**Hand-over note: robot tool changer**

The customer supplies wrist kits and grippers to machine builders, who fit them to small robots in dry indoor assembly cells. Their users now unbolt grippers by hand. They want a pneumatic tool changer: one half stays on the wrist, the other on each tool.

- **Volume:** 800 pairs a year.
- **Load:** 10 kg tool. Up to 26.5 N m in bending or twist, for example 10 kg held 270 mm off the axis.
- **Air:** clean and dry, 0.5 to 0.7 MPa.
- **To the tool:** six air lines with M5 fittings. Ten electrical lines, 3 A at up to 50 V, normally 24 V, with a 5.7 mm ten-core lead on each half. Two of the ten may report that a tool is present.
- **Robot side:** four M5 screws on a 44.5 mm circle, a 30 mm H7 recess 3.5 mm deep, and a 6 mm dowel 19 mm from the axis, midway between two screws.
- **Tool side:** four M4 screws on a 44.5 mm circle, a 28 mm spigot 3 mm high, and a 4 mm dowel 18 mm from the axis, midway between two screws.
- **Size:** at most 40 mm added to the reach. Body within a 70 mm circle; cable entries up to 65 mm from the axis. Fittings and leads don't count.
- **Mass:** at most 0.5 kg a pair, without leads.
- **Docking:** robots stop up to 1 mm short and 0.5 mm to the side. The changer must close that gap with the full tool weight.
- **Accuracy:** the tool's axis returns within 0.05 mm.
- **Safety:** the tool stays on if the air fails. A tool offered half a turn out must not lock.
- **Exchange:** any wrist half takes any tool half.
- **Life:** 100,000 changes, with seals and contacts replaceable at the customer's bench.
- **Price:** about 450 euros a pair, which leaves us about 200 to make it.

---

## What tries to open the joint

The worst case is a 10 kg tool hanging 270 mm off the axis. It levers the plates apart about the far edge of the mating face. With a 68 mm body cut to 62 mm across flats, that edge lies 30.7 mm from the axis. The lock must hold 98 N × (270 + 30.7) / 30.7 = 960 N. Air in six lines, sealed at up to 6 mm diameter, adds 6 × 28.3 mm² × 0.5 MPa = 85 N. I design around 1,045 N at 0.5 MPa. A 60 mm body cut to 51 mm would bring the edge in to 25.2 mm and ask for 1,235 N, 145 N more than the lock gives without friction. At their limits, though, ring and flange each stand 0.03 mm proud and bear first, 21.2 mm from the axis. That asks for 1,431 N, so both recesses must be cut 0.03 mm deeper and the ring's seat reset to match.

Twist is a separate case: 26.5 N m over two pins 33 mm apart is 803 N a pin.

## Getting that pull from a small piston

| Choice | Taken | Alternative | Why it loses |
|---|---|---|---|
| Lock | Piston drives a cam, which pushes balls under a ring | Piston pulls the tool directly | Even a 70 mm body needs 940 N: a 49 mm bore at 0.5 MPa, wider than the 44.5 mm screw circle |
| Cylinder | On the axis | Across the plate | A 25 mm bore with walls takes about 30 mm of the 40 mm allowed |
| Rear end | Blind bore | Screwed cover | A 4 mm cover uses up the spare reach and adds a sealed joint to pay for |
| Hold without air | Waist in the cam | Spring | 100 N of spring takes over half of the 189 N that unlocks at 0.5 MPa |

The 25 mm piston gives 491 mm² × 0.5 MPa = 245 N. A 15° cam cone and a ring seat at 50° to the axis multiply it by tan 50° / tan 15° = 4.45, to 1,090 N without friction. A 20° cam would give only 800 N.

Four 7 mm balls fit the cage. At its 12 mm bore, the bridges between their holes are 1.8 mm wide. Balls of 8 mm would leave 0.5 mm, and six 7 mm balls would run into each other.

## Closing the last millimetre

With the plates 1 mm apart, each ball meets the ring's rounded edge at 36°. The cam's 30° lead cone then needs 98 N / tan 36° × tan 30° = 78 N without friction, against 245 N available. The edge has a 0.6 mm radius because the balls slide over it under load.

## When the air fails

Behind the crest, the cam has a waist. Without pressure the balls sink from 9.00 to 8.83 mm off the axis. The tool sags 0.17 / tan 50° = 0.14 mm, plus 0.05 mm of ball play. To escape, the balls must climb 0.05 mm over the crest, which lifts the tool.

This works only if the balls pass the crest on every pair. There is 0.15 mm to spare along the axis. The limits on both recesses (0.02 each), ring seat (0.02), flange (0.01) and ball holes (0.03) add up to 0.10 mm, or about 0.11 mm with the anodised layer.

## Locating, and refusing the wrong way round

Two 4 mm pins locate the tool. The central boss has 0.2 mm of play in the ring, so it guides without competing with them. Pin play is 0.02 to 0.036 mm. Pins and holes each lie in 0.01 mm zones, so the worst pair just enters, provided that each pin's land runs true to its shank.

The pins stand 178° apart. A tool turned half round has its holes 0.58 mm out of line. The boss allows 0.1 mm of that, and the tapered pins stop the plate about 6 mm short, too far off for the balls to get under the ring.

## Pieces and how they are made

At 800 pairs, casting tools for the bodies would be hard to pay back, and the bores would still need machining. Metal parts are cut from stock; only rubber and plastic get moulds.

| Piece | Material | Process | What settles it |
|---|---|---|---|
| Master and tool body | 6061-T6 | Turn, mill, anodise | Mass; main bores in one chucking |
| Ball cage | Stainless 420 | Turn, mill, harden, grind | Guides rod and balls |
| Piston with cam | 100Cr6 | Turn, induction harden, grind | Point contact with balls |
| Lock ring | 16MnCr5 | Turn, drill, case-harden, grind | Same; aluminium would dent |
| Locating pins | Stainless 420 | Turn, harden, grind | 220 MPa in bending |
| Air bushings | NBR | Compression mould | Soft cone, pushed in by hand |
| Module housings | 6061-T6 | Mill, anodise | Thin walls around a gland thread |
| Module lids | 5052 | Laser, drill, anodise | Flat sheet |
| Contact inserts | PBT-GF30 V0 | Injection mould | One shape used four times |
| Contacts | Brass C360 | Turn, gold plate | Solderable, low resistance |

The cam and ring steels can rust. Dry cells allow them, but they must stay greased.

## The load path outside the balls

The balls pull the ring out of its recess, so four M3 screws hold it from behind. If only two carried the 1,530 N that the lock reaches at 0.7 MPa without friction, each would see 765 N / 5.03 mm² = 152 MPa. The cage's four M2.5 screws also take the piston force: 1,870 N on two of them is 935 N / 3.39 mm² = 276 MPa.

One 3 mm dowel clocks the ring and another the cage. Ignoring screw friction, each carries 26.5 N m / 16.5 mm = 1.6 kN. In the tool body that is 1,600 / (3 × 3.6) = 150 MPa on the aluminium on average, and more at the edge.

## Air, signals and leads

Six 3 mm lines run outside the lock, each ending in a rubber cone that seals in a 90° seat. The lock and unlock ports sit on the master's free flat, which steps back from 31 to 25.5 mm from the axis behind a 5 mm lip at the mating face. The ports are then only 7.3 mm deep, and a straight drill reaches the feeds through them. From 31 mm they would be 12.8 mm deep, and the slanted drill would cut through their threads. Even 1,530 N on the lip's 28 mm edge bends it with only 1,530 × 5.2 / (28 × 5² / 6) = 68 MPa. The sharp corner behind it still needs a radius and a fatigue sum. Slanted 1.2 mm feeds reach the cylinder's ends clear of the piston seal's track.

Ten bought spring probes face fixed contacts. They are pressed in 0.9 mm of their 1.5 mm travel, so they tolerate misalignment that a plug connector would not. Each core is soldered straight to its contact, which saves a circuit board. The lead enters through a bought M10 gland.

A loop through two lines shows that a tool is present, not that it is locked. The robot also needs a pressure switch in the lock line. Its valve must keep the lock side under pressure at an emergency stop.

## Assembly and service

1. Press the pins into the cage, fit the rod seal and load greased balls from inside.
2. Slide the sealed piston in from behind.
3. Fit the dowel and face seal to the master body, then screw the cage in.
4. Push in the bushings.
5. Fit the tool body's dowel and ring, and screw the ring from behind.
6. Close the contacts between their inserts and screw these into the housings. Fit the glands and leads, solder the cores through the open back, tighten the glands, fit the lids and screw the modules on.

Bushings change by hand, and piston seals after four screws. Contacts need a soldering iron.

## Check against the brief

| Target | Verdict |
|---|---|
| 10 kg at 270 mm | Not shown: at 0.5 MPa the lock holds 1,090 N without friction, against 960 N + 85 N = 1,045 N needed once the recesses are deepened. The push of probes and bushings must still be shown to stay within the 45 N left. Friction should raise the hold to about 2,100 N, an estimate still to be tested |
| 26.5 N m twist | Not shown: the peak dowel edge pressure in aluminium must be worked out, then tested; if it is over yield, the dowel must go deeper |
| Reach, 40 mm | Met: 36 mm |
| 70 mm circle; 65 mm to cable entry | Met: 68 mm; 64 mm |
| 0.5 kg | To be weighed; about 0.44 kg estimated |
| 1 mm gap | To be tested: 78 N without friction, about 180 N estimated with poor grease |
| 0.5 mm sideways | Met if the tool's stand lets it shift: the boss's nose has 2.1 mm of lead |
| Axis within 0.05 mm | Not shown: the pins allow 0.036 mm while the plates stay closed, but at full moment these part, by an amount still to be worked out |
| Tool stays on without air | To be tested under shaking |
| Half-turn refused | Met: stops about 6 mm short |
| Any half with any half | Not shown: about 0.04 mm spare for the lock, but none for the pins, whose lands need a run-out limit and play to cover it |
| Six air, ten electrical lines; both mountings | Met: M5 ports; 3 A, 50 V parts; 44.5 mm circles, 30 and 28 mm pilots, dowels at 19 and 18 mm |
| Tool-present report | Met, using two lines |
| 100,000 changes | Open: the balls' contact pressure must come down first (see below), then test |
| Bench service | Met |
| 200 euros | Not costed; needs prices for 800 pairs before release. The blind bore, single insert mould, cut metal parts and absence of electronics serve it |

Weak spots still open:

- Friction lowers the clamp as the lock closes, to about 620 N by estimate, well under the 1,045 N needed, so the faces part at full moment. If the tilt breaks the 0.05 mm, the cam or seat angle must change.
- Pin play lets a tool turn by 0.018 / 16.5 rad either way, or 0.3 mm at 270 mm. The customer must say whether that will do.
- At 0.7 MPa without friction, each ball bears on the cam with 332 N and on the seat with 499 N, or about 4,800 and 4,400 MPa at the contact. That is over the 4,200 MPa static limit usual for ball bearings, so a faint track is likely. Cam and seat need grooves that hug the balls, and the piston a guide against turning.

design.py (build123d, millimetres) builds the pieces and their assembly, and ends with product, the parts list, where each made piece names the folder of its shop programs. Its other words: bodies: what moves as one, the first standing still; joins: how the copies of a body hold; joints: a tree, each at 0 in the pose drawn; loose: taken away before the rest moves; stops: copies that meet at the end of a range; followers: pushed along until they touch; cables: drawn only; order: each copy with the way it comes from, and how far; show: about six seconds of the product at work; stands: false if it is held, hung or bolted down; mounted: what a wall, door or bench holds; pushed: stays until it is moved on; part_of: the larger machine; yearly: how many are made in a year; spec: the ratings, loads, sizes and flows of such a product; turn: leaves its place by turning; drives: what moves each axis; tools: tool points with their payload; tolerances: datums, sizes and fits that matter, by piece.

FILE: design.py
"""Pneumatic robot tool changer for 10 kg: ball lock, six air lines, ten signals.

Each half is built with its mating face at z = 0, its body below and its signal module toward +y.
"""
from math import cos, radians, sin, sqrt, tan

from build123d import *


# Both plates
BODY_D, FLATS = 68, 62  # the flats' edge is what a hanging tool levers about
MASTER_T, TOOL_T = 20, 16
EDGE = 0.3  # edge break and lead-in
MOUNT_PCD, MOUNT_ANGLE = 44.5, 45
MASTER_BOLT_D, MASTER_BOLT_CB, MASTER_BOLT_DEPTH = 5.5, 9.5, 5.5  # for ISO 4762 M5
TOOL_BOLT_D, TOOL_BOLT_CB, TOOL_BOLT_DEPTH = 4.5, 7.5, 7  # for ISO 4762 M4, with a plain or a knurled head
ROBOT_DOWEL_D, ROBOT_DOWEL_Y = 6, 19  # H7, for an ISO 2338 pin in the wrist adapter
PILOT_D, PILOT_H, PILOT_PLAY = 30, 3, 0.03  # 30 g7, for an H7 recess in the wrist adapter, inside its bolts and dowel
TOOL_DOWEL_D, TOOL_DOWEL_Y, TOOL_DOWEL_DEPTH, TOOL_DOWEL_DRILL_D, TOOL_DOWEL_DRILL = 4, 18, 6, 3.8, 7  # H7, for an ISO 2338 pin in the tool
TOOL_BORE = 28  # H8, also the tool's pilot
INNER_PCD = 33  # locating pins, dowels and cage screws
DOWEL_D, DOWEL_L, DOWEL_SUNK, DOWEL_CROWN = 3, 10, 0.2, 0.5  # DIN 6325, hardened; clocks cage and ring and carries the twist
DOWEL_PRESS, DOWEL_PLAY, DOWEL_DRILL_D, DOWEL_DRILL = 0.02, 0.02, 2.8, 11.3
TAP_DRILL = {1.6: 1.25, 2: 1.6, 2.5: 2.05, 3: 2.5, 4: 3.3, 5: 4.2, 10: 9}
POINT = 140  # drill points

# Air lines
AIR_PCD, AIR_FIRST, AIR_STEP, AIR_D = 50, -15, 20, 3
AIR_ANGLES = [a for k in range(3) for a in (AIR_FIRST + k * AIR_STEP, 180 - AIR_FIRST - k * AIR_STEP)]
PORT_M, PORT_THREAD, PORT_DRILL, AIR_PORT_DRILL = 5, 6.1, 7.3, 11.3  # ISO 16030 M5 x 0.8 for push-in fittings: 4.5 of full thread and a bottoming tap's lead; air ports are drilled on to their lines
SPOT_D, SPOT_R = 9.5, 33.4
MASTER_PORT_Z, TOOL_PORT_Z = -11, -8
AIR_PAST = 1.5  # the axial drilling runs past the port's axis
SEAT_D = 6.2  # 90 degree seat
BUSH_D, BUSH_RIM, BUSH_TIP_D, BUSH_H, BUSH_BORE = 6, 0.2, 3.8, 1.5, 2.6
BUSH_HOLE, BUSH_L, BUSH_SQUEEZE, BUSH_BARB_D, BUSH_BARB_L = 5, 4, 0.3, 5.6, 1.8

# Cylinder, bored blind into the master body and closed by the cage
BORE, STROKE = 25, 7.5
RELIEF_D, RELIEF_Z, BORE_LEAD = 25.6, -7.6, 0.6  # the unlock feed opens here, where the piston's seal never reaches it
FACE_SEAL_ID, FACE_SEAL_CORD, FACE_GROOVE_DEPTH = 26, 1, 0.75
FACE_GROOVE_D = FACE_SEAL_ID + 2 * FACE_SEAL_CORD
SEAL_CORD, SEAL_GROOVE_W, SEAL_GLAND = 1.5, 2, 1.25
PISTON_SEAL_ID = BORE - 2 * SEAL_CORD
PISTON_T, PISTON_LAND, PISTON_PLAY, PISTON_BOSS_D, PISTON_BOSS_H = 5.2, 2, 0.2, 12, 1.2
PORT_FLAT, PORT_LIP = 25.5, 5  # behind this lip the free flat steps back, so that a straight drill reaches the feeds through the ports
UNLOCK_PORT, LOCK_PORT = (-5.5, -10.5), (8, -15)  # x and z on the step; a fitting as wide as a spot face clears the lip and the wrist adapter
FEED_D, FEED_OFFSET, FEED_L = 1.2, 1.2, 10.2
FEED_SLANT = 90 - POINT / 2  # square to the port's drill cone, and out to the cylinder's ends, beyond the seal's track

# Ball cage; the rim of its flange centres it in the body
FLANGE_D, FLANGE_T, CAGE_DOWEL_NOTCH = 43, 5, 6.2
BOSS_D, BOSS_H, NOSE, BOSS_ROOT, CAGE_BORE, NOSE_EDGE = 21.2, 12, 1.6, 0.4, 12, 0.15
CAGE_SPIGOT_Z, CAGE_NECK_D, CAGE_NECK_Z, ROD_SEAL_Z = -6, 17, -6.6, -4
CAGE_SCREW_ANGLE, CAGE_SCREW_M, CAGE_SCREW_CB, CAGE_SCREW_DEPTH = 20, 2.5, 5, 2.7
CAGE_SCREW_L, CAGE_SCREW_HOLE, CAGE_THREAD, CAGE_DRILL = 8, 2.7, 6.5, 7.5
BALL_D, BALL_ANGLE, BALL_Z, BALL_LOCKED = 7, 55, 6.2, 9
BALL_HOLE, MOUTH_D, MOUTH_ANGLE, MOUTH_R = 7.1, 6.6, 14, 9.7  # from this radius outward the hole tapers, and keeps the ball in
BALL_SPARE = MOUTH_R - (BALL_D / cos(radians(MOUTH_ANGLE)) - BALL_HOLE) / 2 / tan(radians(MOUTH_ANGLE)) - BALL_LOCKED
PIN_ANGLES = (-2, 176)  # 2 degrees off opposite, so that a tool plate turned half round stops 6 mm short of the face
PIN_D, PIN_PLAY, PIN_LAND, PIN_H, PIN_TIP_R = 4, 0.02, 2.5, 9, 1.4
PIN_PRESS = 0.015  # r6 in H6, through the flange and flush with its back

# Piston, rod and cam are one piece, drawn as locked. From its tip: lead cone, crest, reverse taper, waist, locking cone, rod
CAM_TIP_D = 7.4
LEAD_ANGLE, SAFETY_ANGLE, LOCK_ANGLE = 30, 7, 15
CREST_D, CREST_R, WAIST_D, ROD_PLAY, ROD_ROOT = 10.9, 2, 10.55, 0.04, 0.5
WEDGE = 1.3  # with a tool on, the cam wedges this far short of its stop, less 0.4 for the balls' play and give
ROD_R = (CAGE_BORE - ROD_PLAY) / 2
TOUCH_R, TOUCH_Z = BALL_LOCKED - BALL_D / 2 * cos(radians(LOCK_ANGLE)), BALL_Z - BALL_D / 2 * sin(radians(LOCK_ANGLE))
ROD_END = TOUCH_Z - (ROD_R - TOUCH_R) / tan(radians(LOCK_ANGLE))
WAIST_Z = TOUCH_Z + (TOUCH_R - WAIST_D / 2) / tan(radians(LOCK_ANGLE))
CREST_Z = WAIST_Z + (CREST_D - WAIST_D) / 2 / tan(radians(SAFETY_ANGLE))
CAM_TIP = CREST_Z + (CREST_D - CAM_TIP_D) / 2 / tan(radians(LEAD_ANGLE))
UNLOCKED = WEDGE - STROKE
BALL_TRAVEL = BALL_LOCKED - CREST_D / 2 - BALL_D / 2 / cos(radians(LEAD_ANGLE)) + (BALL_Z - UNLOCKED - CREST_Z) * tan(radians(LEAD_ANGLE))
PISTON_FRONT = CAGE_NECK_Z - WEDGE
PISTON_SEAL_Z = PISTON_FRONT - PISTON_LAND - SEAL_GROOVE_W / 2
PISTON_BACK = PISTON_FRONT - PISTON_T - PISTON_BOSS_H
CYLINDER_FLOOR = PISTON_BACK + UNLOCKED

# Lock ring
RING_D, RING_T, RING_BORE, RING_LEAD = 42.5, 6, 21.4, 0.4
SEAT_ANGLE, SEAT_EDGE_R = 50, 0.6  # the balls lift the tool over the rounded edge and lock 0.7 mm up the cone
SEAT_R, SEAT_Z = BALL_LOCKED + BALL_D / 2 * cos(radians(SEAT_ANGLE)), BALL_D / 2 * sin(radians(SEAT_ANGLE)) - BALL_Z
SEAT_TOP = SEAT_Z + (SEAT_R - RING_BORE / 2) / tan(radians(SEAT_ANGLE))
SEAT_END_R = SEAT_R + (RING_T + SEAT_Z) * tan(radians(SEAT_ANGLE))
RING_SCREW_PCD, RING_SCREW_M, RING_DOWEL_CSK = 36, 3, 4
RING_SCREW_L, RING_SCREW_SEAT, M3_HOLE, M3_CB = 12, -12.7, 3.4, 6  # from the tool side
PIN_ROOM_D, PIN_ROOM_DEPTH = 3.5, 9.5

# Signal modules
MODULE_W, MODULE_L, MODULE_Z, MODULE_EDGE = 28, 20, -0.75, 0.2
MASTER_MODULE_T, TOOL_MODULE_T = 16, 13
MODULE_END = FLATS / 2 + MODULE_L
LUG_X, LUG_Y, LUG_M = 6.25, 29, 2
LUG_W, LUG_T, LUG_L, LUG_R, LEDGE_Z, LUG_HOLE, LUG_SCREW_L = 6, 3.5, 4, 1.6, -7, 2.2, 10
LUG_PLAY, LUG_END_PLAY = 0.2, 0.2
INSERT_W, INSERT_L, INSERT_Y, INSERT_PLAY = 26, 7.4, 39.7, 0.2
INSERT_T = 1.5  # two inserts, back to back, shut in the contacts' collars
BLOCK_T = 2 * INSERT_T
DIMPLE_X, DIMPLE_Y, DIMPLE_D, DIMPLE_FLOOR_D, DIMPLE_DEPTH = 7.9, 2, 1.8, 1.4, 0.6  # in an insert's back: the gate lies in one, and its stub faces an empty one either way round
INSERT_R = 1.1  # the window's corners are milled
MASTER_INSERT_Z, TOOL_INSERT_Z = -1, -0.4
INSERT_SCREW_X, INSERT_SCREW_M, INSERT_SCREW_L, INSERT_SCREW_HEAD = 10.1, 1.6, 6, 3
INSERT_CSK = 3.6  # ISO 15065: takes the ISO 2010 head down to its rim
INSERT_SCREW_HOLE, INSERT_THREAD, INSERT_DRILL = 1.8, 3.8, 4.7
CAVITY_W, CAVITY_L, CAVITY_R, CAVITY_PAST = 16.6, 10.4, 2.5, 0.5  # open at the back, where the iron reaches the tails
LID_T, LID_SCREW_L, LID_CSK = 1.2, 4, 3.4
PITCH, COLUMNS, ROWS = 2.7, 5, 2
CONTACT_D, CONTACT_RIM = 1.6, 0.15
CONTACT_PLAY, COLLAR_D, COLLAR_T, COLLAR_SEAT, TAIL_D, TAIL_L = 0.1, 2.1, 0.5, 0.3, 1, 2
COLLAR_Z = -INSERT_T - COLLAR_SEAT
PROBE_TOP, PLUNGER_D, PLUNGER_TIP = -0.6, 0.85, 0.9
PLUNGER_L, PLUNGER_TRAVEL, PLUNGER_PLAY = 2.8, 1.5, 0.05
GLAND_M, GLAND_PITCH, GLAND_THREAD, GLAND_BORE = 10, 1, 5, 6.4  # M10 x 1
GLAND_AF, GLAND_COLLAR, GLAND_HEX, GLAND_NECK_D, GLAND_NECK = 13, 0.6, 2.6, 10, 9.5
CAP_D, CAP_START, CAP_HEX_START, CAP_END, CAP_MOUTH, CAP_DOME = 12, 3.4, 6.6, 13, 8, 1.9
GLAND_SEAL_D, GLAND_SEAL_START, GLAND_SEAL_END, GLAND_SQUEEZE = 8.4, 6.5, 11.5, 0.28
CABLE_D, CABLE_OUT, CABLE_BEND_R, CABLE_BEND = 5.7, 18.8, 4.5, 60  # a lead is 1 m long and is laid in bends of 20 mm or more; only a stub is drawn
JACKET_END, CORE_D, CORE_CIRCLE = 2, 1.1, 3.6  # the jacket ends in the gland; with the cap loose the lead slides in and gives the cores slack

MASTER_Y, MASTER_Z, APPROACH = 26, 48.5, 15

BELOW = (Align.CENTER, Align.CENTER, Align.MAX)
ABOVE = (Align.CENTER, Align.CENTER, Align.MIN)


def polar(d, angle):
    return d / 2 * cos(radians(angle)), d / 2 * sin(radians(angle))


def circle_of(d, first, count=4):
    return [polar(d, first + k * 360 / count) for k in range(count)]


MOUNTS = circle_of(MOUNT_PCD, MOUNT_ANGLE)
AIR_LINES = [polar(AIR_PCD, a) for a in AIR_ANGLES]
CAGE_SCREWS = circle_of(INNER_PCD, CAGE_SCREW_ANGLE)
RING_SCREWS = circle_of(RING_SCREW_PCD, -CAGE_SCREW_ANGLE)
PINS, PIN_HOLES = [polar(INNER_PCD, a) for a in PIN_ANGLES], [polar(INNER_PCD, 180 - a) for a in PIN_ANGLES]
DOWEL, ROBOT_DOWEL, TOOL_DOWEL = (0, -INNER_PCD / 2), (0, ROBOT_DOWEL_Y), (0, TOOL_DOWEL_Y)
BALL_ANGLES = [BALL_ANGLE + 90 * k for k in range(4)]
LUGS = [(-LUG_X, LUG_Y), (LUG_X, LUG_Y)]
INSERT_SCREWS = [(-INSERT_SCREW_X, 0), (INSERT_SCREW_X, 0)]
DIMPLES = [(x, y) for x in (-DIMPLE_X, DIMPLE_X) for y in (-DIMPLE_Y, DIMPLE_Y)]
CONTACTS = [((c - (COLUMNS - 1) / 2) * PITCH, ((ROWS - 1) / 2 - r) * PITCH) for r in range(ROWS) for c in range(COLUMNS)]
FEEDS = [Axis((x, PORT_DRILL - PORT_FLAT, z + side * FEED_OFFSET), (0, *polar(2, side * FEED_SLANT))) for (x, z), side in ((UNLOCK_PORT, 1), (LOCK_PORT, -1))]


def level(z, points):
    """Places on a face that looks toward +z."""
    return [Location((x, y, z)) for x, y in points]


def underside(z, points):
    """Places on a face that looks toward -z."""
    return [Location((x, y, z), (180, 0, 0)) for x, y in points]


def radial(angle, r, z):
    """A plane that looks outward at this angle."""
    return Plane((*polar(2 * r, angle), z), x_dir=(0, 0, 1), z_dir=(*polar(2, angle), 0))


def half_section(points, *rounds):
    """The sketch of a turned piece, from (radius, z) corners; rounds are (corner, radius)."""
    with BuildSketch(Plane.XZ) as section:
        with BuildLine():
            Polyline(*points, close=True)
        make_face()
        for corner, radius in rounds:
            fillet(section.vertices().sort_by_distance((*corner, 0))[0], radius)
    return section.sketch


def blind_hole(d, depth, wider=None, wider_depth=0):
    """What a drill, and a tap or reamer after it, take out below z = 0."""
    mouth = [(wider / 2 + EDGE, 0), (wider / 2, -EDGE), (wider / 2, -wider_depth), (d / 2, -wider_depth)] if wider else [(d / 2, 0)]
    with BuildPart() as hole:
        revolve(half_section([(0, 0), *mouth, (d / 2, -depth), (0, -depth - d / 2 / tan(radians(POINT / 2)))]), Axis.Z)
    return hole.part


def tapped_hole(m, thread_depth, depth):
    return blind_hole(TAP_DRILL[m], depth, m, thread_depth)


def dowel_seat(floor):
    """The reamed hole for a dowel, in a recess whose floor lies this deep."""
    return blind_hole(DOWEL_DRILL_D, DOWEL_DRILL - floor, DOWEL_D - DOWEL_PRESS, DOWEL_SUNK + DOWEL_L - floor)


def plate_blank(thickness, port_z, module_sides):
    """What both bodies share: the disc with two flats, six air ports, and pockets for a module's lugs."""
    port = tapped_hole(PORT_M, PORT_THREAD, AIR_PORT_DRILL)
    airway = blind_hole(AIR_D, AIR_PAST - port_z)
    with BuildPart() as plate:
        with BuildSketch():
            Circle(BODY_D / 2)
            Rectangle(BODY_D + 2, FLATS, mode=Mode.INTERSECT)
        extrude(amount=-thickness)
        chamfer(plate.edges().group_by(Axis.Z)[0] + plate.edges().group_by(Axis.Z)[-1], EDGE)
        with Locations(*[radial(a, SPOT_R, port_z) for a in AIR_ANGLES]):
            Cylinder(SPOT_D / 2, BODY_D / 2 - SPOT_R + 1, align=ABOVE, mode=Mode.SUBTRACT)
            add(port, mode=Mode.SUBTRACT)
        with Locations(*AIR_LINES):
            add(airway, mode=Mode.SUBTRACT)
        for side in module_sides:
            with BuildSketch(Plane.XZ.offset(-side * FLATS / 2)):
                with Locations(*[(x, LEDGE_Z - thickness / 2) for x, _ in LUGS]):
                    RectangleRounded(LUG_W, thickness, LUG_R)
            extrude(amount=side * (LUG_L + LUG_END_PLAY), mode=Mode.SUBTRACT)
            with Locations(*[(x, side * y) for x, y in LUGS]):
                Hole(LUG_M / 2, -LEDGE_Z + 1)
    return plate.part


def make_master_body():
    blank = plate_blank(MASTER_T, MASTER_PORT_Z, [1])
    cage_thread = tapped_hole(CAGE_SCREW_M, CAGE_THREAD, CAGE_DRILL)
    port, feed = tapped_hole(PORT_M, PORT_THREAD, PORT_DRILL), blind_hole(FEED_D, FEED_L)
    dowel_hole = dowel_seat(FLANGE_T)
    groove = -FLANGE_T - FACE_GROOVE_DEPTH
    cylinder = half_section([(0, 0), (FLANGE_D / 2 + EDGE, 0), (FLANGE_D / 2, -EDGE), (FLANGE_D / 2, -FLANGE_T), (FACE_GROOVE_D / 2, -FLANGE_T),
                             (FACE_GROOVE_D / 2, groove), (RELIEF_D / 2, groove), (RELIEF_D / 2, RELIEF_Z), (BORE / 2, RELIEF_Z - BORE_LEAD),
                             (BORE / 2, CYLINDER_FLOOR), (0, CYLINDER_FLOOR)])
    with BuildPart() as body:
        add(blank)
        with Locations((0, 0, -MASTER_T)):
            Cylinder((PILOT_D - PILOT_PLAY) / 2, PILOT_H, align=BELOW)
        chamfer(body.edges().group_by(Axis.Z)[0], EDGE)
        revolve(cylinder, Axis.Z, mode=Mode.SUBTRACT)
        with Locations(*MOUNTS):
            CounterBoreHole(MASTER_BOLT_D / 2, MASTER_BOLT_CB / 2, MASTER_BOLT_DEPTH)
        with Locations(ROBOT_DOWEL):
            Hole(ROBOT_DOWEL_D / 2)
        with Locations(*AIR_LINES):
            CounterSinkHole(BUSH_HOLE / 2, BUSH_HOLE / 2 + EDGE, BUSH_L, 90)
        with Locations((*DOWEL, -FLANGE_T)):
            add(dowel_hole, mode=Mode.SUBTRACT)
        with Locations(*level(-FLANGE_T, CAGE_SCREWS)):
            add(cage_thread, mode=Mode.SUBTRACT)
        # the step in the free flat, its back edge broken
        with BuildSketch(Plane.YZ.offset(-BODY_D / 2)):
            with BuildLine():
                Polyline((-PORT_FLAT, -PORT_LIP), (-PORT_FLAT, EDGE - MASTER_T), (1 - PORT_FLAT, EDGE - MASTER_T - 1),
                         (-BODY_D, EDGE - MASTER_T - 1), (-BODY_D, -PORT_LIP), close=True)
            make_face()
        extrude(amount=BODY_D, mode=Mode.SUBTRACT)
        # unlock and lock ports, each with a feed hole to its end of the cylinder
        with Locations(Plane.XZ.offset(PORT_FLAT)):
            with Locations(UNLOCK_PORT, LOCK_PORT):
                add(port, mode=Mode.SUBTRACT)
        with Locations(*[Plane(f.position, z_dir=-f.direction) for f in FEEDS]):
            add(feed, mode=Mode.SUBTRACT)
    return body.part


def make_tool_body():
    blank = plate_blank(TOOL_T, TOOL_PORT_Z, [1, -1])
    dowel_hole = dowel_seat(RING_T)
    pin_room = blind_hole(PIN_ROOM_D, PIN_ROOM_DEPTH)
    tool_dowel_hole = blind_hole(TOOL_DOWEL_DRILL_D, TOOL_DOWEL_DRILL, TOOL_DOWEL_D, TOOL_DOWEL_DEPTH)
    bore = half_section([(0, 0), (RING_D / 2 + EDGE, 0), (RING_D / 2, -EDGE), (RING_D / 2, -RING_T), (TOOL_BORE / 2, -RING_T),
                         (TOOL_BORE / 2, EDGE - TOOL_T), (TOOL_BORE / 2 + EDGE, -TOOL_T), (0, -TOOL_T)])
    with BuildPart() as body:
        add(blank)
        revolve(bore, Axis.Z, mode=Mode.SUBTRACT)
        with Locations(*MOUNTS):
            CounterBoreHole(TOOL_BOLT_D / 2, TOOL_BOLT_CB / 2, TOOL_BOLT_DEPTH)
        with Locations(*AIR_LINES):
            CounterSinkHole(AIR_D / 2, SEAT_D / 2, SEAT_D / 2, 90)
        with Locations((*DOWEL, -RING_T)):
            add(dowel_hole, mode=Mode.SUBTRACT)
        with Locations(*PIN_HOLES):
            add(pin_room, mode=Mode.SUBTRACT)
        with Locations(*underside(-TOOL_T, RING_SCREWS)):
            CounterBoreHole(M3_HOLE / 2, M3_CB / 2, TOOL_T + RING_SCREW_SEAT)
        with Locations(*underside(-TOOL_T, [TOOL_DOWEL])):
            add(tool_dowel_hole, mode=Mode.SUBTRACT)
    return body.part


def make_ball_cage():
    flange, spigot, boss, bore, gland = (FLANGE_D - PILOT_PLAY) / 2, BORE / 2, BOSS_D / 2, CAGE_BORE / 2, ROD_R + SEAL_GLAND
    section = half_section([
        (bore, BOSS_H - NOSE_EDGE), (bore + NOSE_EDGE, BOSS_H), (boss - NOSE, BOSS_H), (boss, BOSS_H - NOSE), (boss, 0), (flange, 0),
        (flange, EDGE - FLANGE_T), (flange - EDGE, -FLANGE_T), (spigot, -FLANGE_T), (spigot, CAGE_SPIGOT_Z + EDGE), (spigot - EDGE, CAGE_SPIGOT_Z),
        (CAGE_NECK_D / 2, CAGE_SPIGOT_Z), (CAGE_NECK_D / 2, CAGE_NECK_Z), (bore + BORE_LEAD, CAGE_NECK_Z), (bore, CAGE_NECK_Z + BORE_LEAD),
        (bore, ROD_SEAL_Z - SEAL_GROOVE_W / 2), (gland, ROD_SEAL_Z - SEAL_GROOVE_W / 2), (gland, ROD_SEAL_Z + SEAL_GROOVE_W / 2),
        (bore, ROD_SEAL_Z + SEAL_GROOVE_W / 2)], ((boss, 0), BOSS_ROOT))
    taper = (BALL_HOLE - MOUTH_D) / 2 / tan(radians(MOUTH_ANGLE))
    with BuildPart() as cage:
        revolve(section, Axis.Z)
        with Locations(*[radial(a, MOUTH_R, BALL_Z) for a in BALL_ANGLES]):
            Cylinder(BALL_HOLE / 2, MOUTH_R, align=BELOW, mode=Mode.SUBTRACT)
            Cone(BALL_HOLE / 2, MOUTH_D / 2, taper, align=ABOVE, mode=Mode.SUBTRACT)
        with Locations(*MOUNTS):
            Hole(MASTER_BOLT_CB / 2)
        with Locations(ROBOT_DOWEL):
            Hole(CAGE_DOWEL_NOTCH / 2)
        with Locations(*CAGE_SCREWS):
            CounterBoreHole(CAGE_SCREW_HOLE / 2, CAGE_SCREW_CB / 2, CAGE_SCREW_DEPTH)
        with Locations(*PINS):
            CounterSinkHole(PIN_D / 2, PIN_D / 2 + EDGE, counter_sink_angle=90)
        with Locations(DOWEL):
            CounterSinkHole((DOWEL_D + DOWEL_PLAY) / 2, DOWEL_D / 2 + EDGE, counter_sink_angle=90)
    return cage.part


def make_piston():
    rim, root, back = (BORE - PISTON_PLAY) / 2, BORE / 2 - SEAL_GLAND, PISTON_FRONT - PISTON_T
    crest, foot = (CREST_D / 2, CREST_Z), (ROD_R, PISTON_FRONT)
    section = half_section([(0, CAM_TIP), (CAM_TIP_D / 2, CAM_TIP), crest, (WAIST_D / 2, WAIST_Z), (ROD_R, ROD_END), foot,
                            (rim - EDGE, PISTON_FRONT), (rim, PISTON_FRONT - EDGE),
                            (rim, PISTON_SEAL_Z + SEAL_GROOVE_W / 2), (root, PISTON_SEAL_Z + SEAL_GROOVE_W / 2),
                            (root, PISTON_SEAL_Z - SEAL_GROOVE_W / 2), (rim, PISTON_SEAL_Z - SEAL_GROOVE_W / 2),
                            (rim, back + EDGE), (rim - EDGE, back), (PISTON_BOSS_D / 2, back), (PISTON_BOSS_D / 2, PISTON_BACK), (0, PISTON_BACK)],
                           (crest, CREST_R), (foot, ROD_ROOT))
    with BuildPart() as piston:
        revolve(section, Axis.Z)
    return piston.part


def make_locating_pin():
    r, shank, ball_z = (PIN_D - PIN_PLAY) / 2, (PIN_D + PIN_PRESS) / 2, PIN_H - PIN_TIP_R
    with BuildPart() as pin:
        with BuildSketch(Plane.XZ):
            with BuildLine():
                Polyline((0, PIN_H), (0, -FLANGE_T), (shank - EDGE / 2, -FLANGE_T), (shank, EDGE - FLANGE_T), (shank, -EDGE), (r, 0), (r, PIN_LAND), (PIN_TIP_R, ball_z))
                CenterArc((0, ball_z), PIN_TIP_R, 0, 90)
            make_face()
        revolve(axis=Axis.Z)
    return pin.part


def make_air_bushing():
    shank, barb_z = (BUSH_HOLE + BUSH_SQUEEZE) / 2, BUSH_BARB_L - BUSH_L
    section = half_section([(BUSH_BORE / 2, BUSH_H), (BUSH_TIP_D / 2, BUSH_H), (BUSH_D / 2, BUSH_RIM), (BUSH_D / 2, 0), (shank, 0), (shank, barb_z),
                            (BUSH_BARB_D / 2, barb_z), (shank - EDGE, -BUSH_L), (AIR_D / 2, -BUSH_L), (AIR_D / 2, 0)])
    with BuildPart() as bushing:
        revolve(section, Axis.Z)
    return bushing.part


def make_lock_ring():
    rim, bore = (RING_D - PILOT_PLAY) / 2, RING_BORE / 2
    section = half_section([(bore + RING_LEAD, 0), (rim, 0), (rim, EDGE - RING_T), (rim - EDGE, -RING_T), (SEAT_END_R, -RING_T), (bore, SEAT_TOP), (bore, -RING_LEAD)],
                           ((bore, SEAT_TOP), SEAT_EDGE_R))
    with BuildPart() as ring:
        revolve(section, Axis.Z)
        with Locations(*MOUNTS):
            Hole(TOOL_BOLT_CB / 2)
        with Locations(*RING_SCREWS):
            Hole(RING_SCREW_M / 2)
        with Locations(*PIN_HOLES):
            CounterSinkHole(PIN_D / 2, PIN_D / 2 + RING_LEAD, counter_sink_angle=90)
        with Locations(DOWEL):
            CounterSinkHole((DOWEL_D + DOWEL_PLAY) / 2, RING_DOWEL_CSK / 2, counter_sink_angle=90)
    return ring.part


def housing(thickness, insert_z):
    """A module's housing: a window for the inserts, room for the cores under them, a seat for the lid, the gland's thread and two lugs."""
    seat, back = insert_z - BLOCK_T, MODULE_Z - thickness
    thread = tapped_hole(INSERT_SCREW_M, INSERT_THREAD, INSERT_DRILL)
    with BuildPart() as box:
        with BuildSketch(Plane.XY.offset(MODULE_Z)):
            with Locations((0, MODULE_END - MODULE_L / 2)):
                Rectangle(MODULE_W, MODULE_L)
        extrude(amount=-thickness)
        chamfer(box.edges().group_by(Axis.Z)[-1], MODULE_EDGE)
        with BuildSketch(Plane.XZ.offset(-FLATS / 2)):
            with Locations(*[(x, LEDGE_Z - LUG_T / 2) for x, _ in LUGS]):
                RectangleRounded(LUG_W - LUG_PLAY, LUG_T, LUG_R)
        extrude(amount=LUG_L)
        chamfer(box.edges().group_by(Axis.Y)[0], EDGE)
        with Locations(*LUGS):
            Hole(LUG_HOLE / 2, thickness)
        with BuildSketch(Plane.XY.offset(seat)):
            with Locations((0, INSERT_Y)):
                RectangleRounded(INSERT_W, INSERT_L, INSERT_R)
        extrude(amount=-seat, mode=Mode.SUBTRACT)
        chamfer(box.faces().sort_by(Axis.Z)[-1].inner_wires()[0].edges(), EDGE)
        for width, depth in ((INSERT_W, LID_T), (CAVITY_W, seat + CAVITY_PAST - back)):
            with BuildSketch(Plane.XY.offset(back)):
                with Locations((0, INSERT_Y)):
                    RectangleRounded(width, CAVITY_L, CAVITY_R)
            extrude(amount=depth, mode=Mode.SUBTRACT)
        screws = [(x, INSERT_Y) for x, _ in INSERT_SCREWS]
        with Locations(*level(seat, screws), *underside(back + LID_T, screws)):
            add(thread, mode=Mode.SUBTRACT)
        with Locations(radial(90, MODULE_END, MODULE_Z - thickness / 2)):
            CounterSinkHole(GLAND_M / 2, GLAND_M / 2 + EDGE, MODULE_END - INSERT_Y, 90)
    return box.part


def make_master_housing():
    return housing(MASTER_MODULE_T, MASTER_INSERT_Z)


def make_tool_housing():
    return housing(TOOL_MODULE_T, TOOL_INSERT_Z)


def make_module_lid():
    with BuildPart() as lid:
        with BuildSketch():
            RectangleRounded(INSERT_W - 2 * INSERT_PLAY, CAVITY_L - 2 * INSERT_PLAY, CAVITY_R)
        extrude(amount=-LID_T)
        with Locations(*INSERT_SCREWS):
            CounterSinkHole(INSERT_SCREW_HOLE / 2, LID_CSK / 2, counter_sink_angle=90)
    return lid.part


def make_contact_insert():
    with BuildPart() as insert:
        with BuildSketch():
            RectangleRounded(INSERT_W - INSERT_PLAY, INSERT_L - INSERT_PLAY, INSERT_R)
        extrude(amount=-INSERT_T)
        with Locations(*underside(-INSERT_T, CONTACTS)):
            CounterBoreHole((CONTACT_D + CONTACT_PLAY) / 2, (COLLAR_D + CONTACT_PLAY) / 2, COLLAR_SEAT)
        with Locations(*INSERT_SCREWS):
            CounterSinkHole(INSERT_SCREW_HOLE / 2, INSERT_CSK / 2, counter_sink_angle=90)
        with Locations(*level(-INSERT_T, DIMPLES)):
            Cone(DIMPLE_D / 2, DIMPLE_FLOOR_D / 2, DIMPLE_DEPTH, align=ABOVE, mode=Mode.SUBTRACT)
    return insert.part


def contact_shank():
    """Solder tail, body and collar, as (radius, z) corners from the tail's end; contacts and probes share them."""
    return [(0, -BLOCK_T - TAIL_L), (TAIL_D / 2, -BLOCK_T - TAIL_L), (TAIL_D / 2, -BLOCK_T), (CONTACT_D / 2, -BLOCK_T),
            (CONTACT_D / 2, COLLAR_Z), (COLLAR_D / 2, COLLAR_Z), (COLLAR_D / 2, COLLAR_Z + COLLAR_T), (CONTACT_D / 2, COLLAR_Z + COLLAR_T)]


def make_contact():
    head, top = CONTACT_D / 2, -TOOL_INSERT_Z
    dome = (head ** 2 + (top - CONTACT_RIM) ** 2) / (2 * (top - CONTACT_RIM))
    with BuildPart() as contact:
        with BuildSketch(Plane.XZ):
            with BuildLine():
                Polyline((0, top), *contact_shank(), (head, CONTACT_RIM))
                RadiusArc((head, CONTACT_RIM), (0, top), -dome)
            make_face()
        revolve(axis=Axis.Z)
    return contact.part


# Bought parts


def make_probe_barrel():
    top, bore = PROBE_TOP - MASTER_INSERT_Z, (PLUNGER_D + PLUNGER_PLAY) / 2
    floor = PLUNGER_TIP - MASTER_INSERT_Z - PLUNGER_L - PLUNGER_TRAVEL
    section = half_section([*contact_shank(), (CONTACT_D / 2, top), (bore, top), (bore, floor), (0, floor)])
    with BuildPart() as barrel:
        revolve(section, Axis.Z)
    return barrel.part


def make_probe_plunger():
    r = PLUNGER_D / 2
    with BuildPart() as plunger:
        with BuildSketch(Plane.XZ):
            with BuildLine():
                Polyline((0, 0), (0, -PLUNGER_L), (r, -PLUNGER_L), (r, -r))
                CenterArc((0, -r), r, 0, 90)
            make_face()
        revolve(axis=Axis.Z)
    return plunger.part


def hexagon(start, end):
    """A gland's spanner flats, their corners turned off."""
    corner = GLAND_AF / sqrt(3)
    bevel = (corner - GLAND_AF / 2) * tan(radians(30))
    turned = half_section([(0, start), (GLAND_AF / 2 - 0.1, start), (corner, start + bevel), (corner, end - bevel), (GLAND_AF / 2 - 0.1, end), (0, end)])
    with BuildPart() as flats:
        with BuildSketch(Plane.XY.offset(start)):
            RegularPolygon(corner - 0.05, 6)
        extrude(amount=end - start)
        revolve(turned, Axis.Z, mode=Mode.INTERSECT)
    return flats.part


def make_gland_body():
    flats = hexagon(GLAND_COLLAR, GLAND_COLLAR + GLAND_HEX)
    with BuildPart() as gland:
        add(flats)
        Cylinder(CAP_D / 2, GLAND_COLLAR, align=ABOVE)
        Cylinder(GLAND_M / 2, GLAND_THREAD, align=BELOW)
        Cylinder(GLAND_NECK_D / 2, GLAND_NECK, align=ABOVE)
        Hole(GLAND_BORE / 2)
        with Locations((0, 0, GLAND_NECK)):
            Hole(GLAND_SEAL_D / 2, GLAND_NECK - GLAND_SEAL_START)
    return gland.part


def make_gland_cap():
    flats = hexagon(CAP_HEX_START, CAP_HEX_START + GLAND_HEX)
    with BuildPart() as cap:
        with Locations((0, 0, CAP_START)):
            Cylinder(CAP_D / 2, CAP_END - CAP_START, align=ABOVE)
        fillet(cap.edges().sort_by(Axis.Z)[-1], CAP_DOME)
        add(flats)
        Cylinder(GLAND_NECK_D / 2, GLAND_SEAL_END, align=ABOVE, mode=Mode.SUBTRACT)
        Hole(CAP_MOUTH / 2, CAP_END + 1)
    return cap.part


def make_gland_seal():
    with BuildPart() as seal:
        with BuildSketch(Plane.XY.offset(GLAND_SEAL_START)):
            Circle(GLAND_SEAL_D / 2)
            Circle(CABLE_D / 2 - GLAND_SQUEEZE, mode=Mode.SUBTRACT)
        extrude(amount=GLAND_SEAL_END - GLAND_SEAL_START)
    return seal.part


def make_cable():
    """The jacket of a lead, as far as its first bend."""
    with BuildPart() as cable:
        with BuildLine(Plane.XZ):
            Line((0, JACKET_END), (0, CABLE_OUT))
            JernArc((0, CABLE_OUT), (0, 1), CABLE_BEND_R, -CABLE_BEND)
        with BuildSketch(Plane.XY.offset(JACKET_END)):
            Circle(CABLE_D / 2)
        sweep()
    return cable.part


def cap_screw(m, length, head, key):
    """ISO 4762."""
    with BuildPart() as screw:
        Cylinder(head / 2, m, align=ABOVE)
        chamfer(screw.edges().sort_by(Axis.Z)[-1], m / 10)
        Cylinder(m / 2, length, align=BELOW)
        chamfer(screw.edges().sort_by(Axis.Z)[0], m * 0.12)
        with BuildSketch(Plane.XY.offset(m)):
            RegularPolygon(key / 2, 6, major_radius=False)
        extrude(amount=-0.55 * m, mode=Mode.SUBTRACT)
    return screw.part


def make_cage_screw():
    return cap_screw(CAGE_SCREW_M, CAGE_SCREW_L, 4.5, 2)


def make_ring_screw():
    return cap_screw(RING_SCREW_M, RING_SCREW_L, 5.5, 2.5)


def make_module_screw():
    return cap_screw(LUG_M, LUG_SCREW_L, 3.8, 1.5)


def slotted_screw(length):
    """ISO 2010, slotted with a raised countersunk head."""
    head, r, crown, slot = INSERT_SCREW_HEAD / 2, INSERT_SCREW_M / 2, 0.4, 0.4
    with BuildPart() as screw:
        with BuildSketch(Plane.XZ):
            with BuildLine():
                Polyline((0, crown), (0, -length), (r, -length), (r, r - INSERT_CSK / 2), (head, head - INSERT_CSK / 2), (head, 0))
                RadiusArc((head, 0), (0, crown), -(head ** 2 + crown ** 2) / (2 * crown))
            make_face()
        revolve(axis=Axis.Z)
        with Locations((0, 0, -EDGE)):
            Box(2 * INSERT_SCREW_HEAD, slot, 1, align=ABOVE, mode=Mode.SUBTRACT)
    return screw.part


def make_insert_screw():
    return slotted_screw(INSERT_SCREW_L)


def make_lid_screw():
    return slotted_screw(LID_SCREW_L)


def make_dowel():
    r = DOWEL_D / 2
    with BuildPart() as dowel:
        with BuildSketch(Plane.XZ):
            with BuildLine():
                Polyline((0, DOWEL_L), (0, 0), (r - EDGE, 0), (r, EDGE), (r, DOWEL_L - DOWEL_CROWN))
                RadiusArc((r, DOWEL_L - DOWEL_CROWN), (0, DOWEL_L), -(r ** 2 + DOWEL_CROWN ** 2) / (2 * DOWEL_CROWN))
            make_face()
        revolve(axis=Axis.Z)
    return dowel.part


def make_ball():
    with BuildPart() as ball:
        Sphere(BALL_D / 2)
    return ball.part


def o_ring(bore, cord):
    with BuildPart() as ring:
        Torus((bore + cord) / 2, cord / 2)
    return ring.part

MASTER = Location((0, MASTER_Y, MASTER_Z), (90, 0, 0))
TOOL = Location((0, 0, TOOL_T), (0, 0, 180))
MASTER_GLAND = MASTER * Location((0, MODULE_END, MODULE_Z - MASTER_MODULE_T / 2), (-90, 0, 0))
TOOL_GLAND = TOOL * Location((0, MODULE_END, MODULE_Z - TOOL_MODULE_T / 2), (-90, 0, 0))
MASTER_INSERT = MASTER * Location((0, INSERT_Y, MASTER_INSERT_Z))
TOOL_INSERT = TOOL * Location((0, INSERT_Y, TOOL_INSERT_Z))
MASTER_LID = MASTER * Location((0, INSERT_Y, MODULE_Z - MASTER_MODULE_T), (180, 0, 0))
TOOL_LID = TOOL * Location((0, INSERT_Y, MODULE_Z - TOOL_MODULE_T), (180, 0, 0))

if __name__ == "__main__":
    pin, bushing, ball, dowel = make_locating_pin(), make_air_bushing(), make_ball(), make_dowel()
    insert, contact, barrel, plunger = make_contact_insert(), make_contact(), make_probe_barrel(), make_probe_plunger()
    gland, gland_seal, gland_cap, cable = make_gland_body(), make_gland_seal(), make_gland_cap(), make_cable()
    cage_screw, ring_screw, module_screw = make_cage_screw(), make_ring_screw(), make_module_screw()
    insert_screw, lid, lid_screw = make_insert_screw(), make_module_lid(), make_lid_screw()
    assembly = Compound(children=[
        TOOL * make_tool_body(),  # Tool body-1
        TOOL * make_lock_ring(),  # Lock ring-1
        *[TOOL * place * ring_screw for place in underside(RING_SCREW_SEAT, RING_SCREWS)],  # Ring screw
        TOOL * make_tool_housing(),  # Tool housing-1
        *[TOOL * place * module_screw for place in underside(LEDGE_Z - LUG_T, LUGS)],  # Tool module screw
        *[TOOL_INSERT * place * contact for place in level(0, CONTACTS)],  # Contact
        MASTER * make_master_body(),  # Master body-1
        MASTER * make_ball_cage(),  # Ball cage-1
        *[MASTER * place * cage_screw for place in level(-CAGE_SCREW_DEPTH, CAGE_SCREWS)],  # Cage screw
        *[MASTER * place * pin for place in level(0, PINS)],  # Locating pin
        *[MASTER * Location((*polar(2 * BALL_LOCKED, a), BALL_Z)) * ball for a in BALL_ANGLES],  # Ball
        MASTER * make_piston(),  # Piston-1
        MASTER * Location((0, 0, PISTON_SEAL_Z)) * o_ring(PISTON_SEAL_ID, SEAL_CORD),  # Piston seal-1
        MASTER * Location((0, 0, ROD_SEAL_Z)) * o_ring(CAGE_BORE, SEAL_CORD),  # Rod seal-1
        MASTER * Location((0, 0, -FLANGE_T - FACE_GROOVE_DEPTH / 2)) * o_ring(FACE_SEAL_ID, FACE_SEAL_CORD),  # Face seal-1
        *[MASTER * place * bushing for place in level(0, AIR_LINES)],  # Air bushing
        MASTER * make_master_housing(),  # Master housing-1
        *[MASTER * place * module_screw for place in underside(LEDGE_Z - LUG_T, LUGS)],  # Master module screw
        *[MASTER_INSERT * place * barrel for place in level(0, CONTACTS)],  # Probe barrel
        *[MASTER_INSERT * place * plunger for place in level(PLUNGER_TIP - MASTER_INSERT_Z, CONTACTS)],  # Probe plunger
        *[half * Location((*DOWEL, -DOWEL_SUNK - DOWEL_L)) * dowel for half in (TOOL, MASTER)],  # Dowel
        *[half * place * insert for half in (TOOL_INSERT, MASTER_INSERT) for place in (*underside(-BLOCK_T, [(0, 0)]), Location())],  # Contact insert
        *[half * place * insert_screw for half in (TOOL_INSERT, MASTER_INSERT) for place in level(0, INSERT_SCREWS)],  # Insert screw
        *[place * lid for place in (TOOL_LID, MASTER_LID)],  # Module lid
        *[half * place * lid_screw for half in (TOOL_LID, MASTER_LID) for place in level((INSERT_CSK - LID_CSK) / 2, INSERT_SCREWS)],  # Lid screw
        *[place * gland for place in (TOOL_GLAND, MASTER_GLAND)],  # Gland body
        *[place * gland_seal for place in (TOOL_GLAND, MASTER_GLAND)],  # Gland seal
        *[place * gland_cap for place in (TOOL_GLAND, MASTER_GLAND)],  # Gland cap
        TOOL_GLAND * Rot(0, 0, 180) * cable,  # Cable-1
        MASTER_GLAND * cable,  # Cable-2
    ])


def copies(name, first, last=None):
    return [f"{name}-{k}" for k in range(first, (last or first) + 1)]


def point(place, x, y, z):
    return [round(v, 3) for v in (place * Location((x, y, z))).position]


def way(place, x, y, z):
    return [round(b - a, 3) for a, b in zip(point(place, 0, 0, 0), point(place, x, y, z))]


def thread(male, d, pitch, start, end):
    return {"male": male, "d": d, "pitch": pitch, "from": [0, 0, start], "to": [0, 0, end]}


def recess_limits():
    """A body's mating face, measured from the floor of its recess."""
    return {"features": [{"at": [*polar(AIR_PCD, -90), 0], "place": RECESS_LIMIT}]}


def lock_limits(pin_holes, *more):
    """The flange or the ring, measured from the face that it seats on: its mating face and its pin holes."""
    return {"features": [{"at": [*polar(INNER_PCD, MOUNT_ANGLE), 0], "place": THICKNESS_LIMIT},
                         *[{"at": [*at, -PIN_LAND], "d": PIN_D, "size": "H6", "position": PIN_ZONE} for at in pin_holes], *more]}


def cores(body, half, thickness, insert_z):
    """Ten cores, each from the jacket's end through the gland and in one arc to its contact's tail."""
    for k, (x, y) in enumerate(CONTACTS):
        across, up = polar(CORE_CIRCLE, (162 - 36 * (k % COLUMNS)) * (1 if y > 0 else -1))
        start = Vector(across, MODULE_END + JACKET_END, MODULE_Z - thickness / 2 + up)
        mouth, tail = Vector(start.X, MODULE_END - GLAND_THREAD, start.Z), Vector(x, INSERT_Y + y, insert_z - BLOCK_T - TAIL_L)
        inward, chord = Vector(0, -1, 0), (tail - mouth).normalized()
        arrival = chord * 2 * chord.dot(inward) - inward
        yield {"d": CORE_D, "finish": "grey plastic", "through": [[body, point(half, *p), way(half, *d)] for p, d in ((start, inward), (mouth, inward), (tail, arrival))]}


def module_steps(name, k, half, pins):
    out, up, down = way(half, 0, 1, 0), way(half, 0, 0, 1), way(half, 0, 0, -1)
    return [{"group": f"{name} contacts", "steps": [
                {"put": copies("Contact insert", 2 * k - 1)},
                *[{"put": p, "from": up, "travel": 8} for p in pins],
                {"put": copies("Contact insert", 2 * k), "from": up, "travel": 6}]},
            {"group": f"{name} module", "steps": [
                {"put": [f"{name} housing-1"]},
                {"put": [f"@{name} contacts"], "from": up, "travel": 12},
                {"put": copies("Insert screw", 2 * k - 1, 2 * k), "from": up, "travel": 10},
                {"put": copies("Gland body", k), "from": out, "travel": 8},
                {"put": copies("Gland seal", k), "from": out, "travel": 6},
                {"put": copies("Gland cap", k), "from": out, "travel": 10},
                {"put": copies("Cable", k), "from": out, "travel": 20},  # the cores are soldered through the open back, then the cap is tightened
                {"put": copies("Module lid", k), "from": down, "travel": 4},
                {"put": copies("Lid screw", 2 * k - 1, 2 * k), "from": down, "travel": 8}]},
            {"put": [f"@{name} module"], "from": out, "travel": 8},
            {"put": copies(f"{name} module screw", 1, 2), "from": down, "travel": 22}]


FRONT, REAR, UP, DOWN = [0, -1, 0], [0, 1, 0], [0, 0, 1], [0, 0, -1]
ROSE, STEEL, BRIGHT, GOLD, BLACK = "#e0b49c anodised aluminium", "stainless steel", "ground steel", "gold", "#19191b anodised aluminium"
PROBE = "spring probe 3 A 50 V, 1.5 mm travel, with collar and solder tail"
GLAND = "cable gland M10x1, nickel-plated brass, for 4 to 6 mm"
RAYS = [way(MASTER, *polar(2, a), 0) for a in BALL_ANGLES]
N = COLUMNS * ROWS
CLAMP, TWIST = 1070, 26500  # N at 0.49 MPa, without friction; N mm
RECESS_LIMIT, THICKNESS_LIMIT, PIN_ZONE, BALL_ZONE = 0.02, 0.01, 0.01, 0.06  # plus or minus; diameters of position zones
IT6 = 0.008  # from 3 to 6 mm
BALLS_IN = {"ball 3": -BALL_TRAVEL, "ball 4": -BALL_TRAVEL}
PIVOT = [0, (MASTER_Z + MASTER_Y - TOOL_T - APPROACH) / 2, (MASTER_Z - MASTER_Y + TOOL_T + APPROACH) / 2]

product = {
    "name": "Pneumatic robot tool changer, 10 kg",
    "yearly": 800,
    "part_of": "robot arm",
    "stands": False,
    "mounted": ["Master body-1"],
    "pieces": {
        "Master body": {"folder": "master_body", "material": "aluminium 6061-T6", "finish": ROSE},
        "Tool body": {"folder": "tool_body", "material": "aluminium 6061-T6", "finish": ROSE},
        "Ball cage": {"folder": "ball_cage", "material": "stainless steel 420", "finish": STEEL},
        "Piston": {"folder": "piston", "material": "bearing steel 100Cr6", "finish": BRIGHT},
        "Lock ring": {"folder": "lock_ring", "material": "case-hardening steel 16MnCr5", "finish": BRIGHT},
        "Locating pin": {"folder": "locating_pin", "material": "stainless steel 420", "finish": STEEL},
        "Air bushing": {"folder": "air_bushing", "material": "rubber NBR", "finish": "black rubber"},
        "Master housing": {"folder": "master_housing", "material": "aluminium 6061-T6", "finish": BLACK},
        "Tool housing": {"folder": "tool_housing", "material": "aluminium 6061-T6", "finish": BLACK},
        "Module lid": {"folder": "module_lid", "material": "aluminium 5052-H32", "finish": BLACK},
        "Contact insert": {"folder": "contact_insert", "material": "PBT-GF30 V0", "finish": "black plastic"},
        "Contact": {"folder": "contact", "material": "brass C360", "finish": GOLD},
        "Ball": {"bought": "BALL 7", "finish": "chrome"},
        "Dowel": {"bought": "hardened dowel pin DIN 6325 3x10", "material": "stainless steel 420", "finish": STEEL},
        # all screws and both glands are set with thread locker; balls, cam and O-rings are greased
        "Cage screw": {"bought": "ISO4762 M2.5x8", "finish": STEEL},
        "Ring screw": {"bought": "ISO4762 M3x12", "finish": STEEL},
        "Master module screw": {"bought": "ISO4762 M2x10", "finish": "blackened steel"},
        "Tool module screw": {"bought": "ISO4762 M2x10", "finish": STEEL},
        "Insert screw": {"bought": "slotted raised countersunk screw ISO 2010 M1.6x6", "material": "stainless steel 304", "finish": STEEL, "grams": 0.1,
                         "threads": [thread(True, INSERT_SCREW_M, 0.35, -1, -INSERT_SCREW_L)]},
        "Lid screw": {"bought": "slotted raised countersunk screw ISO 2010 M1.6x4", "material": "stainless steel 304", "finish": STEEL, "grams": 0.08,
                      "threads": [thread(True, INSERT_SCREW_M, 0.35, -1, -LID_SCREW_L)]},
        "Piston seal": {"bought": "ORING 22x1.5", "material": "rubber NBR"},
        "Rod seal": {"bought": "ORING 12x1.5", "material": "rubber NBR"},
        "Face seal": {"bought": "ORING 26x1", "material": "rubber NBR"},
        "Probe barrel": {"bought": PROBE, "material": "brass", "finish": GOLD},
        "Probe plunger": {"bought": PROBE, "material": "brass", "finish": GOLD},
        "Gland body": {"bought": GLAND + ", body", "material": "brass", "finish": "dark grey nickel", "grams": 6,
                       "threads": [thread(True, GLAND_M, GLAND_PITCH, 0, -GLAND_THREAD), thread(True, GLAND_NECK_D, GLAND_PITCH, CAP_START, GLAND_NECK)]},
        "Gland cap": {"bought": GLAND + ", cap nut", "material": "brass", "finish": "nickel", "grams": 3.5,
                      "threads": [thread(False, GLAND_NECK_D, GLAND_PITCH, CAP_START, GLAND_SEAL_END)]},
        "Gland seal": {"bought": GLAND + ", sealing ring", "material": "rubber NBR", "finish": "grey rubber", "grams": 0.2},
        "Cable": {"bought": "control cable 10 x 0.25 mm2 with thin-walled cores, 5.7 mm, 3 A 50 V", "material": "PVC", "finish": "#2b2418 plastic", "grams": 1.5},
    },
    "bodies": {
        "master plate": [],
        "tool plate": ["Tool body-1", "Lock ring-1", *copies("Ring screw", 1, 4), "Dowel-1", "Tool housing-1", *copies("Tool module screw", 1, 2), *copies("Contact insert", 1, 2),
                       *copies("Insert screw", 1, 2), *copies("Contact", 1, N), "Module lid-1", *copies("Lid screw", 1, 2), "Gland body-1", "Gland seal-1", "Gland cap-1", "Cable-1"],
        "piston": ["Piston-1", "Piston seal-1"],
        **{f"ball {k}": copies("Ball", k) for k in range(1, 5)},
        **{f"plunger {k}": copies("Probe plunger", k) for k in range(1, N + 1)},
    },
    "joins": [
        ["Dowel-1", "Tool body-1", "press"], ["Dowel-2", "Master body-1", "press"],
        *[[c, "Ball cage-1", "press"] for c in copies("Locating pin", 1, 2)],
        *[[c, "Master body-1", "press"] for c in copies("Air bushing", 1, 6)],
        *[[f"Cable-{k}", f"Gland seal-{k}", "clamp"] for k in (1, 2)],
    ],
    # Any master locks any tool plate: these limits let both pins enter, and the balls pass the cam's crest into its waist.
    # The ring's seat is gauged over a ball from the ring's back, within the limit of the recesses; the cam is ground with the rod, to the rod's h6.
    "tolerances": {
        "Master body": recess_limits(),
        "Tool body": recess_limits(),
        "Ball cage": lock_limits(PINS, *[{"at": [*polar(2 * BALL_LOCKED, a), BALL_Z], "d": BALL_HOLE, "position": BALL_ZONE} for a in BALL_ANGLES]),
        "Lock ring": lock_limits(PIN_HOLES),
        "Locating pin": {"features": [{"at": [(PIN_D - PIN_PLAY) / 2, 0, PIN_LAND / 2], "size": "h6"}, {"at": [(PIN_D + PIN_PRESS) / 2, 0, -FLANGE_T / 2], "size": [0, IT6]}]},
    },
    "joints": [
        # The halves have no joint between them: the robot swings the master square and lowers it onto the tool plate, which then hangs on the balls.
        {"name": "dock", "type": "turn-slide", "on": "master plate", "moves": "tool plate", "at": PIVOT, "axis": REAR, "about": [-1, 0, 0],
         "range": {"slide": [0, APPROACH], "turn": [0, 90]}, "loose": True},
        {"name": "lock", "type": "slide", "on": "master plate", "moves": "piston", "at": point(MASTER, 0, 0, CAGE_NECK_Z), "axis": FRONT, "range": [UNLOCKED, WEDGE]},
        *[{"name": f"ball {k}", "type": "slide", "on": "master plate", "moves": f"ball {k}", "at": point(MASTER, *polar(2 * BALL_LOCKED, a), BALL_Z),
           "axis": ray, "range": [-BALL_TRAVEL, BALL_SPARE]} for k, (a, ray) in enumerate(zip(BALL_ANGLES, RAYS), 1)],
        *[{"name": f"plunger {k}", "type": "slide", "on": "master plate", "moves": f"plunger {k}", "at": point(MASTER_INSERT, x, y, 0),
           "axis": FRONT, "range": [-PLUNGER_TRAVEL, 0]} for k, (x, y) in enumerate(CONTACTS, 1)],
    ],
    "stops": [{"joint": "lock", "at": WEDGE, "between": ["Piston-1", "Ball cage-1"]}, {"joint": "lock", "at": UNLOCKED, "between": ["Piston-1", "Master body-1"]}],
    # The cam pushes the balls out, and they have no springs: as it draws back the upper two fall in, and the lock ring pushes the lower two in.
    "followers": [*[{"joint": f"ball {k}", "between": [f"Ball-{k}", "Piston-1"], "toward": -1} for k in (1, 2)],
                  *[{"joint": f"ball {k}", "between": [f"Ball-{k}", "Piston-1"], "pushed": True} for k in (3, 4)],
                  *[{"joint": f"plunger {k}", "between": [f"Probe plunger-{k}", f"Contact-{CONTACTS.index((-x, y)) + 1}"], "toward": 1} for k, (x, y) in enumerate(CONTACTS, 1)]],
    # Locking, at 0.49 and 0.7 MPa; unlocking has 77% of it. Cam and seat multiply 240 N by tan 50 / tan 15, to 1070 N of clamp.
    # With greased friction the lock pulls in with 620 N and gives way at 2100 N; it lifts 10 kg over the last 1 mm.
    # If the air fails, the balls settle in the cam's waist and the tool sags 0.2 mm; there its load pushes the cam toward lock, by the reverse taper.
    "drives": [{"joint": "lock", "by": ["Master body-1", "Piston-1"], "rated": 240, "peak": 343, "speed": 25}],
    "tools": [{"on": "Ball cage-1", "at": point(MASTER, 0, 0, TOOL_T), "payload_kg": 10}],
    # Electrics: the changer has no supply or electronics of its own. Ten lines of 3 A at up to 50 V (usually 24 V from the robot's controller) run pin to pin:
    # Cable-2, a core, a probe, the contact opposite it, a core, Cable-1. Two are meant for the tool's 24 V and 0 V, fused in the controller, six for signals, two for a tool-present loop.
    # The piston's five-way double-solenoid valve sits on the robot and keeps the lock port under pressure at an emergency stop.
    # The loop tells only that a tool is there: the robot moves off once a pressure switch in the lock line has closed too.
    "cables": [*cores("tool plate", TOOL, TOOL_MODULE_T, TOOL_INSERT_Z), *cores("master plate", MASTER, MASTER_MODULE_T, MASTER_INSERT_Z)],
    "order": [
        {"put": ["Master body-1"]},
        {"put": ["Dowel-2"], "from": FRONT, "travel": 12},
        {"put": ["Face seal-1"], "from": FRONT, "travel": 8},
        {"group": "sealed piston", "steps": [{"put": ["Piston-1"]}, {"put": ["Piston seal-1"], "from": REAR, "travel": 6}]},
        {"group": "cage", "steps": [
            {"put": ["Ball cage-1"]},
            {"put": copies("Locating pin", 1, 2), "from": FRONT, "travel": 8},
            {"put": ["Rod seal-1"], "from": REAR, "travel": 6},
            *[{"put": copies("Ball", k), "path": [[-BALL_LOCKED * v for v in ray], [0, -BOSS_H, 0]]} for k, ray in enumerate(RAYS, 1)],
            {"put": ["@sealed piston"], "from": REAR, "travel": 20}]},
        {"put": ["@cage"], "from": FRONT, "travel": 18},
        {"put": copies("Cage screw", 1, 4), "from": FRONT, "travel": 14},
        {"put": copies("Air bushing", 1, 6), "from": FRONT, "travel": 6},
        *module_steps("Master", 2, MASTER, [[f"Probe barrel-{k}", f"Probe plunger-{k}"] for k in range(1, N + 1)]),
        {"group": "tool plate", "steps": [
            {"put": ["Tool body-1"]},
            {"put": ["Dowel-1"], "from": UP, "travel": 12},
            {"put": ["Lock ring-1"], "from": UP, "travel": 8},
            {"put": copies("Ring screw", 1, 4), "from": DOWN, "travel": 18},
            *module_steps("Tool", 1, TOOL, [copies("Contact", 1, N)])]},
        {"put": ["@tool plate"], "from": FRONT, "travel": 30},
    ],
    "show": [
        {"move": {"lock": UNLOCKED}, "seconds": 0.7},
        {"move": {"dock.turn": 90}, "seconds": 1.1},
        {"move": {"dock.slide": APPROACH - BALL_Z - 1, **BALLS_IN}, "seconds": 0.4},
        {"move": {"dock.slide": APPROACH}, "seconds": 0.4},
        {"move": {"lock": 0}, "seconds": 0.6},
        {"move": {"lock": 0}, "seconds": 0.6},
        {"move": {"lock": UNLOCKED}, "seconds": 0.5},
        {"move": BALLS_IN, "seconds": 0.2},
        {"move": {"dock.slide": 0}, "seconds": 0.6},
        {"move": {"dock.turn": 0}, "seconds": 1},
        {"move": {"lock": 0}, "seconds": 0.5},
    ],
    "spec": {
        "grams": 440,
        "volts": 24,
        "mates": [["Master body-1", "M5"], ["Tool body-1", "M5"], ["Master body-1", f"PCD {MOUNT_PCD}"], ["Tool body-1", f"PCD {MOUNT_PCD}"]],
        "work": [{"drive": "lock", "by": "fluid", "out": "ball 1", "travel": BALL_TRAVEL + WEDGE * tan(radians(LOCK_ANGLE)), "newtons": 225, "rated": 240}],  # on the locking cone, without friction
        "loads": [{"in": "Master body-1", "bar": 7}, {"on": "Ball cage-1", "newtons": CLAMP, "way": FRONT}, {"on": "Lock ring-1", "newtons": CLAMP, "way": UP},
                  {"on": "Locating pin-1", "newtons": round(TWIST / INNER_PCD), "way": UP, "at": point(MASTER, *PINS[0], PIN_LAND / 2)}],
        "flows": [*[{"of": "air", "bar": 7, "bore": 2.3, "in": point(half, *polar(2 * SPOT_R - 2, a), z), "out": point(half, *polar(AIR_PCD, a), -1)}
                    for half, z in ((MASTER, MASTER_PORT_Z), (TOOL, TOOL_PORT_Z)) for a in AIR_ANGLES],
                  *[{"of": "air", "bar": 7, "in": point(MASTER, x, 1 - PORT_FLAT, z), "out": point(MASTER, x, -BORE / 3, room)}
                    for (x, z), room in ((UNLOCK_PORT, (CAGE_SPIGOT_Z + PISTON_FRONT) / 2), (LOCK_PORT, CYLINDER_FLOOR + 2))]],
    },
}
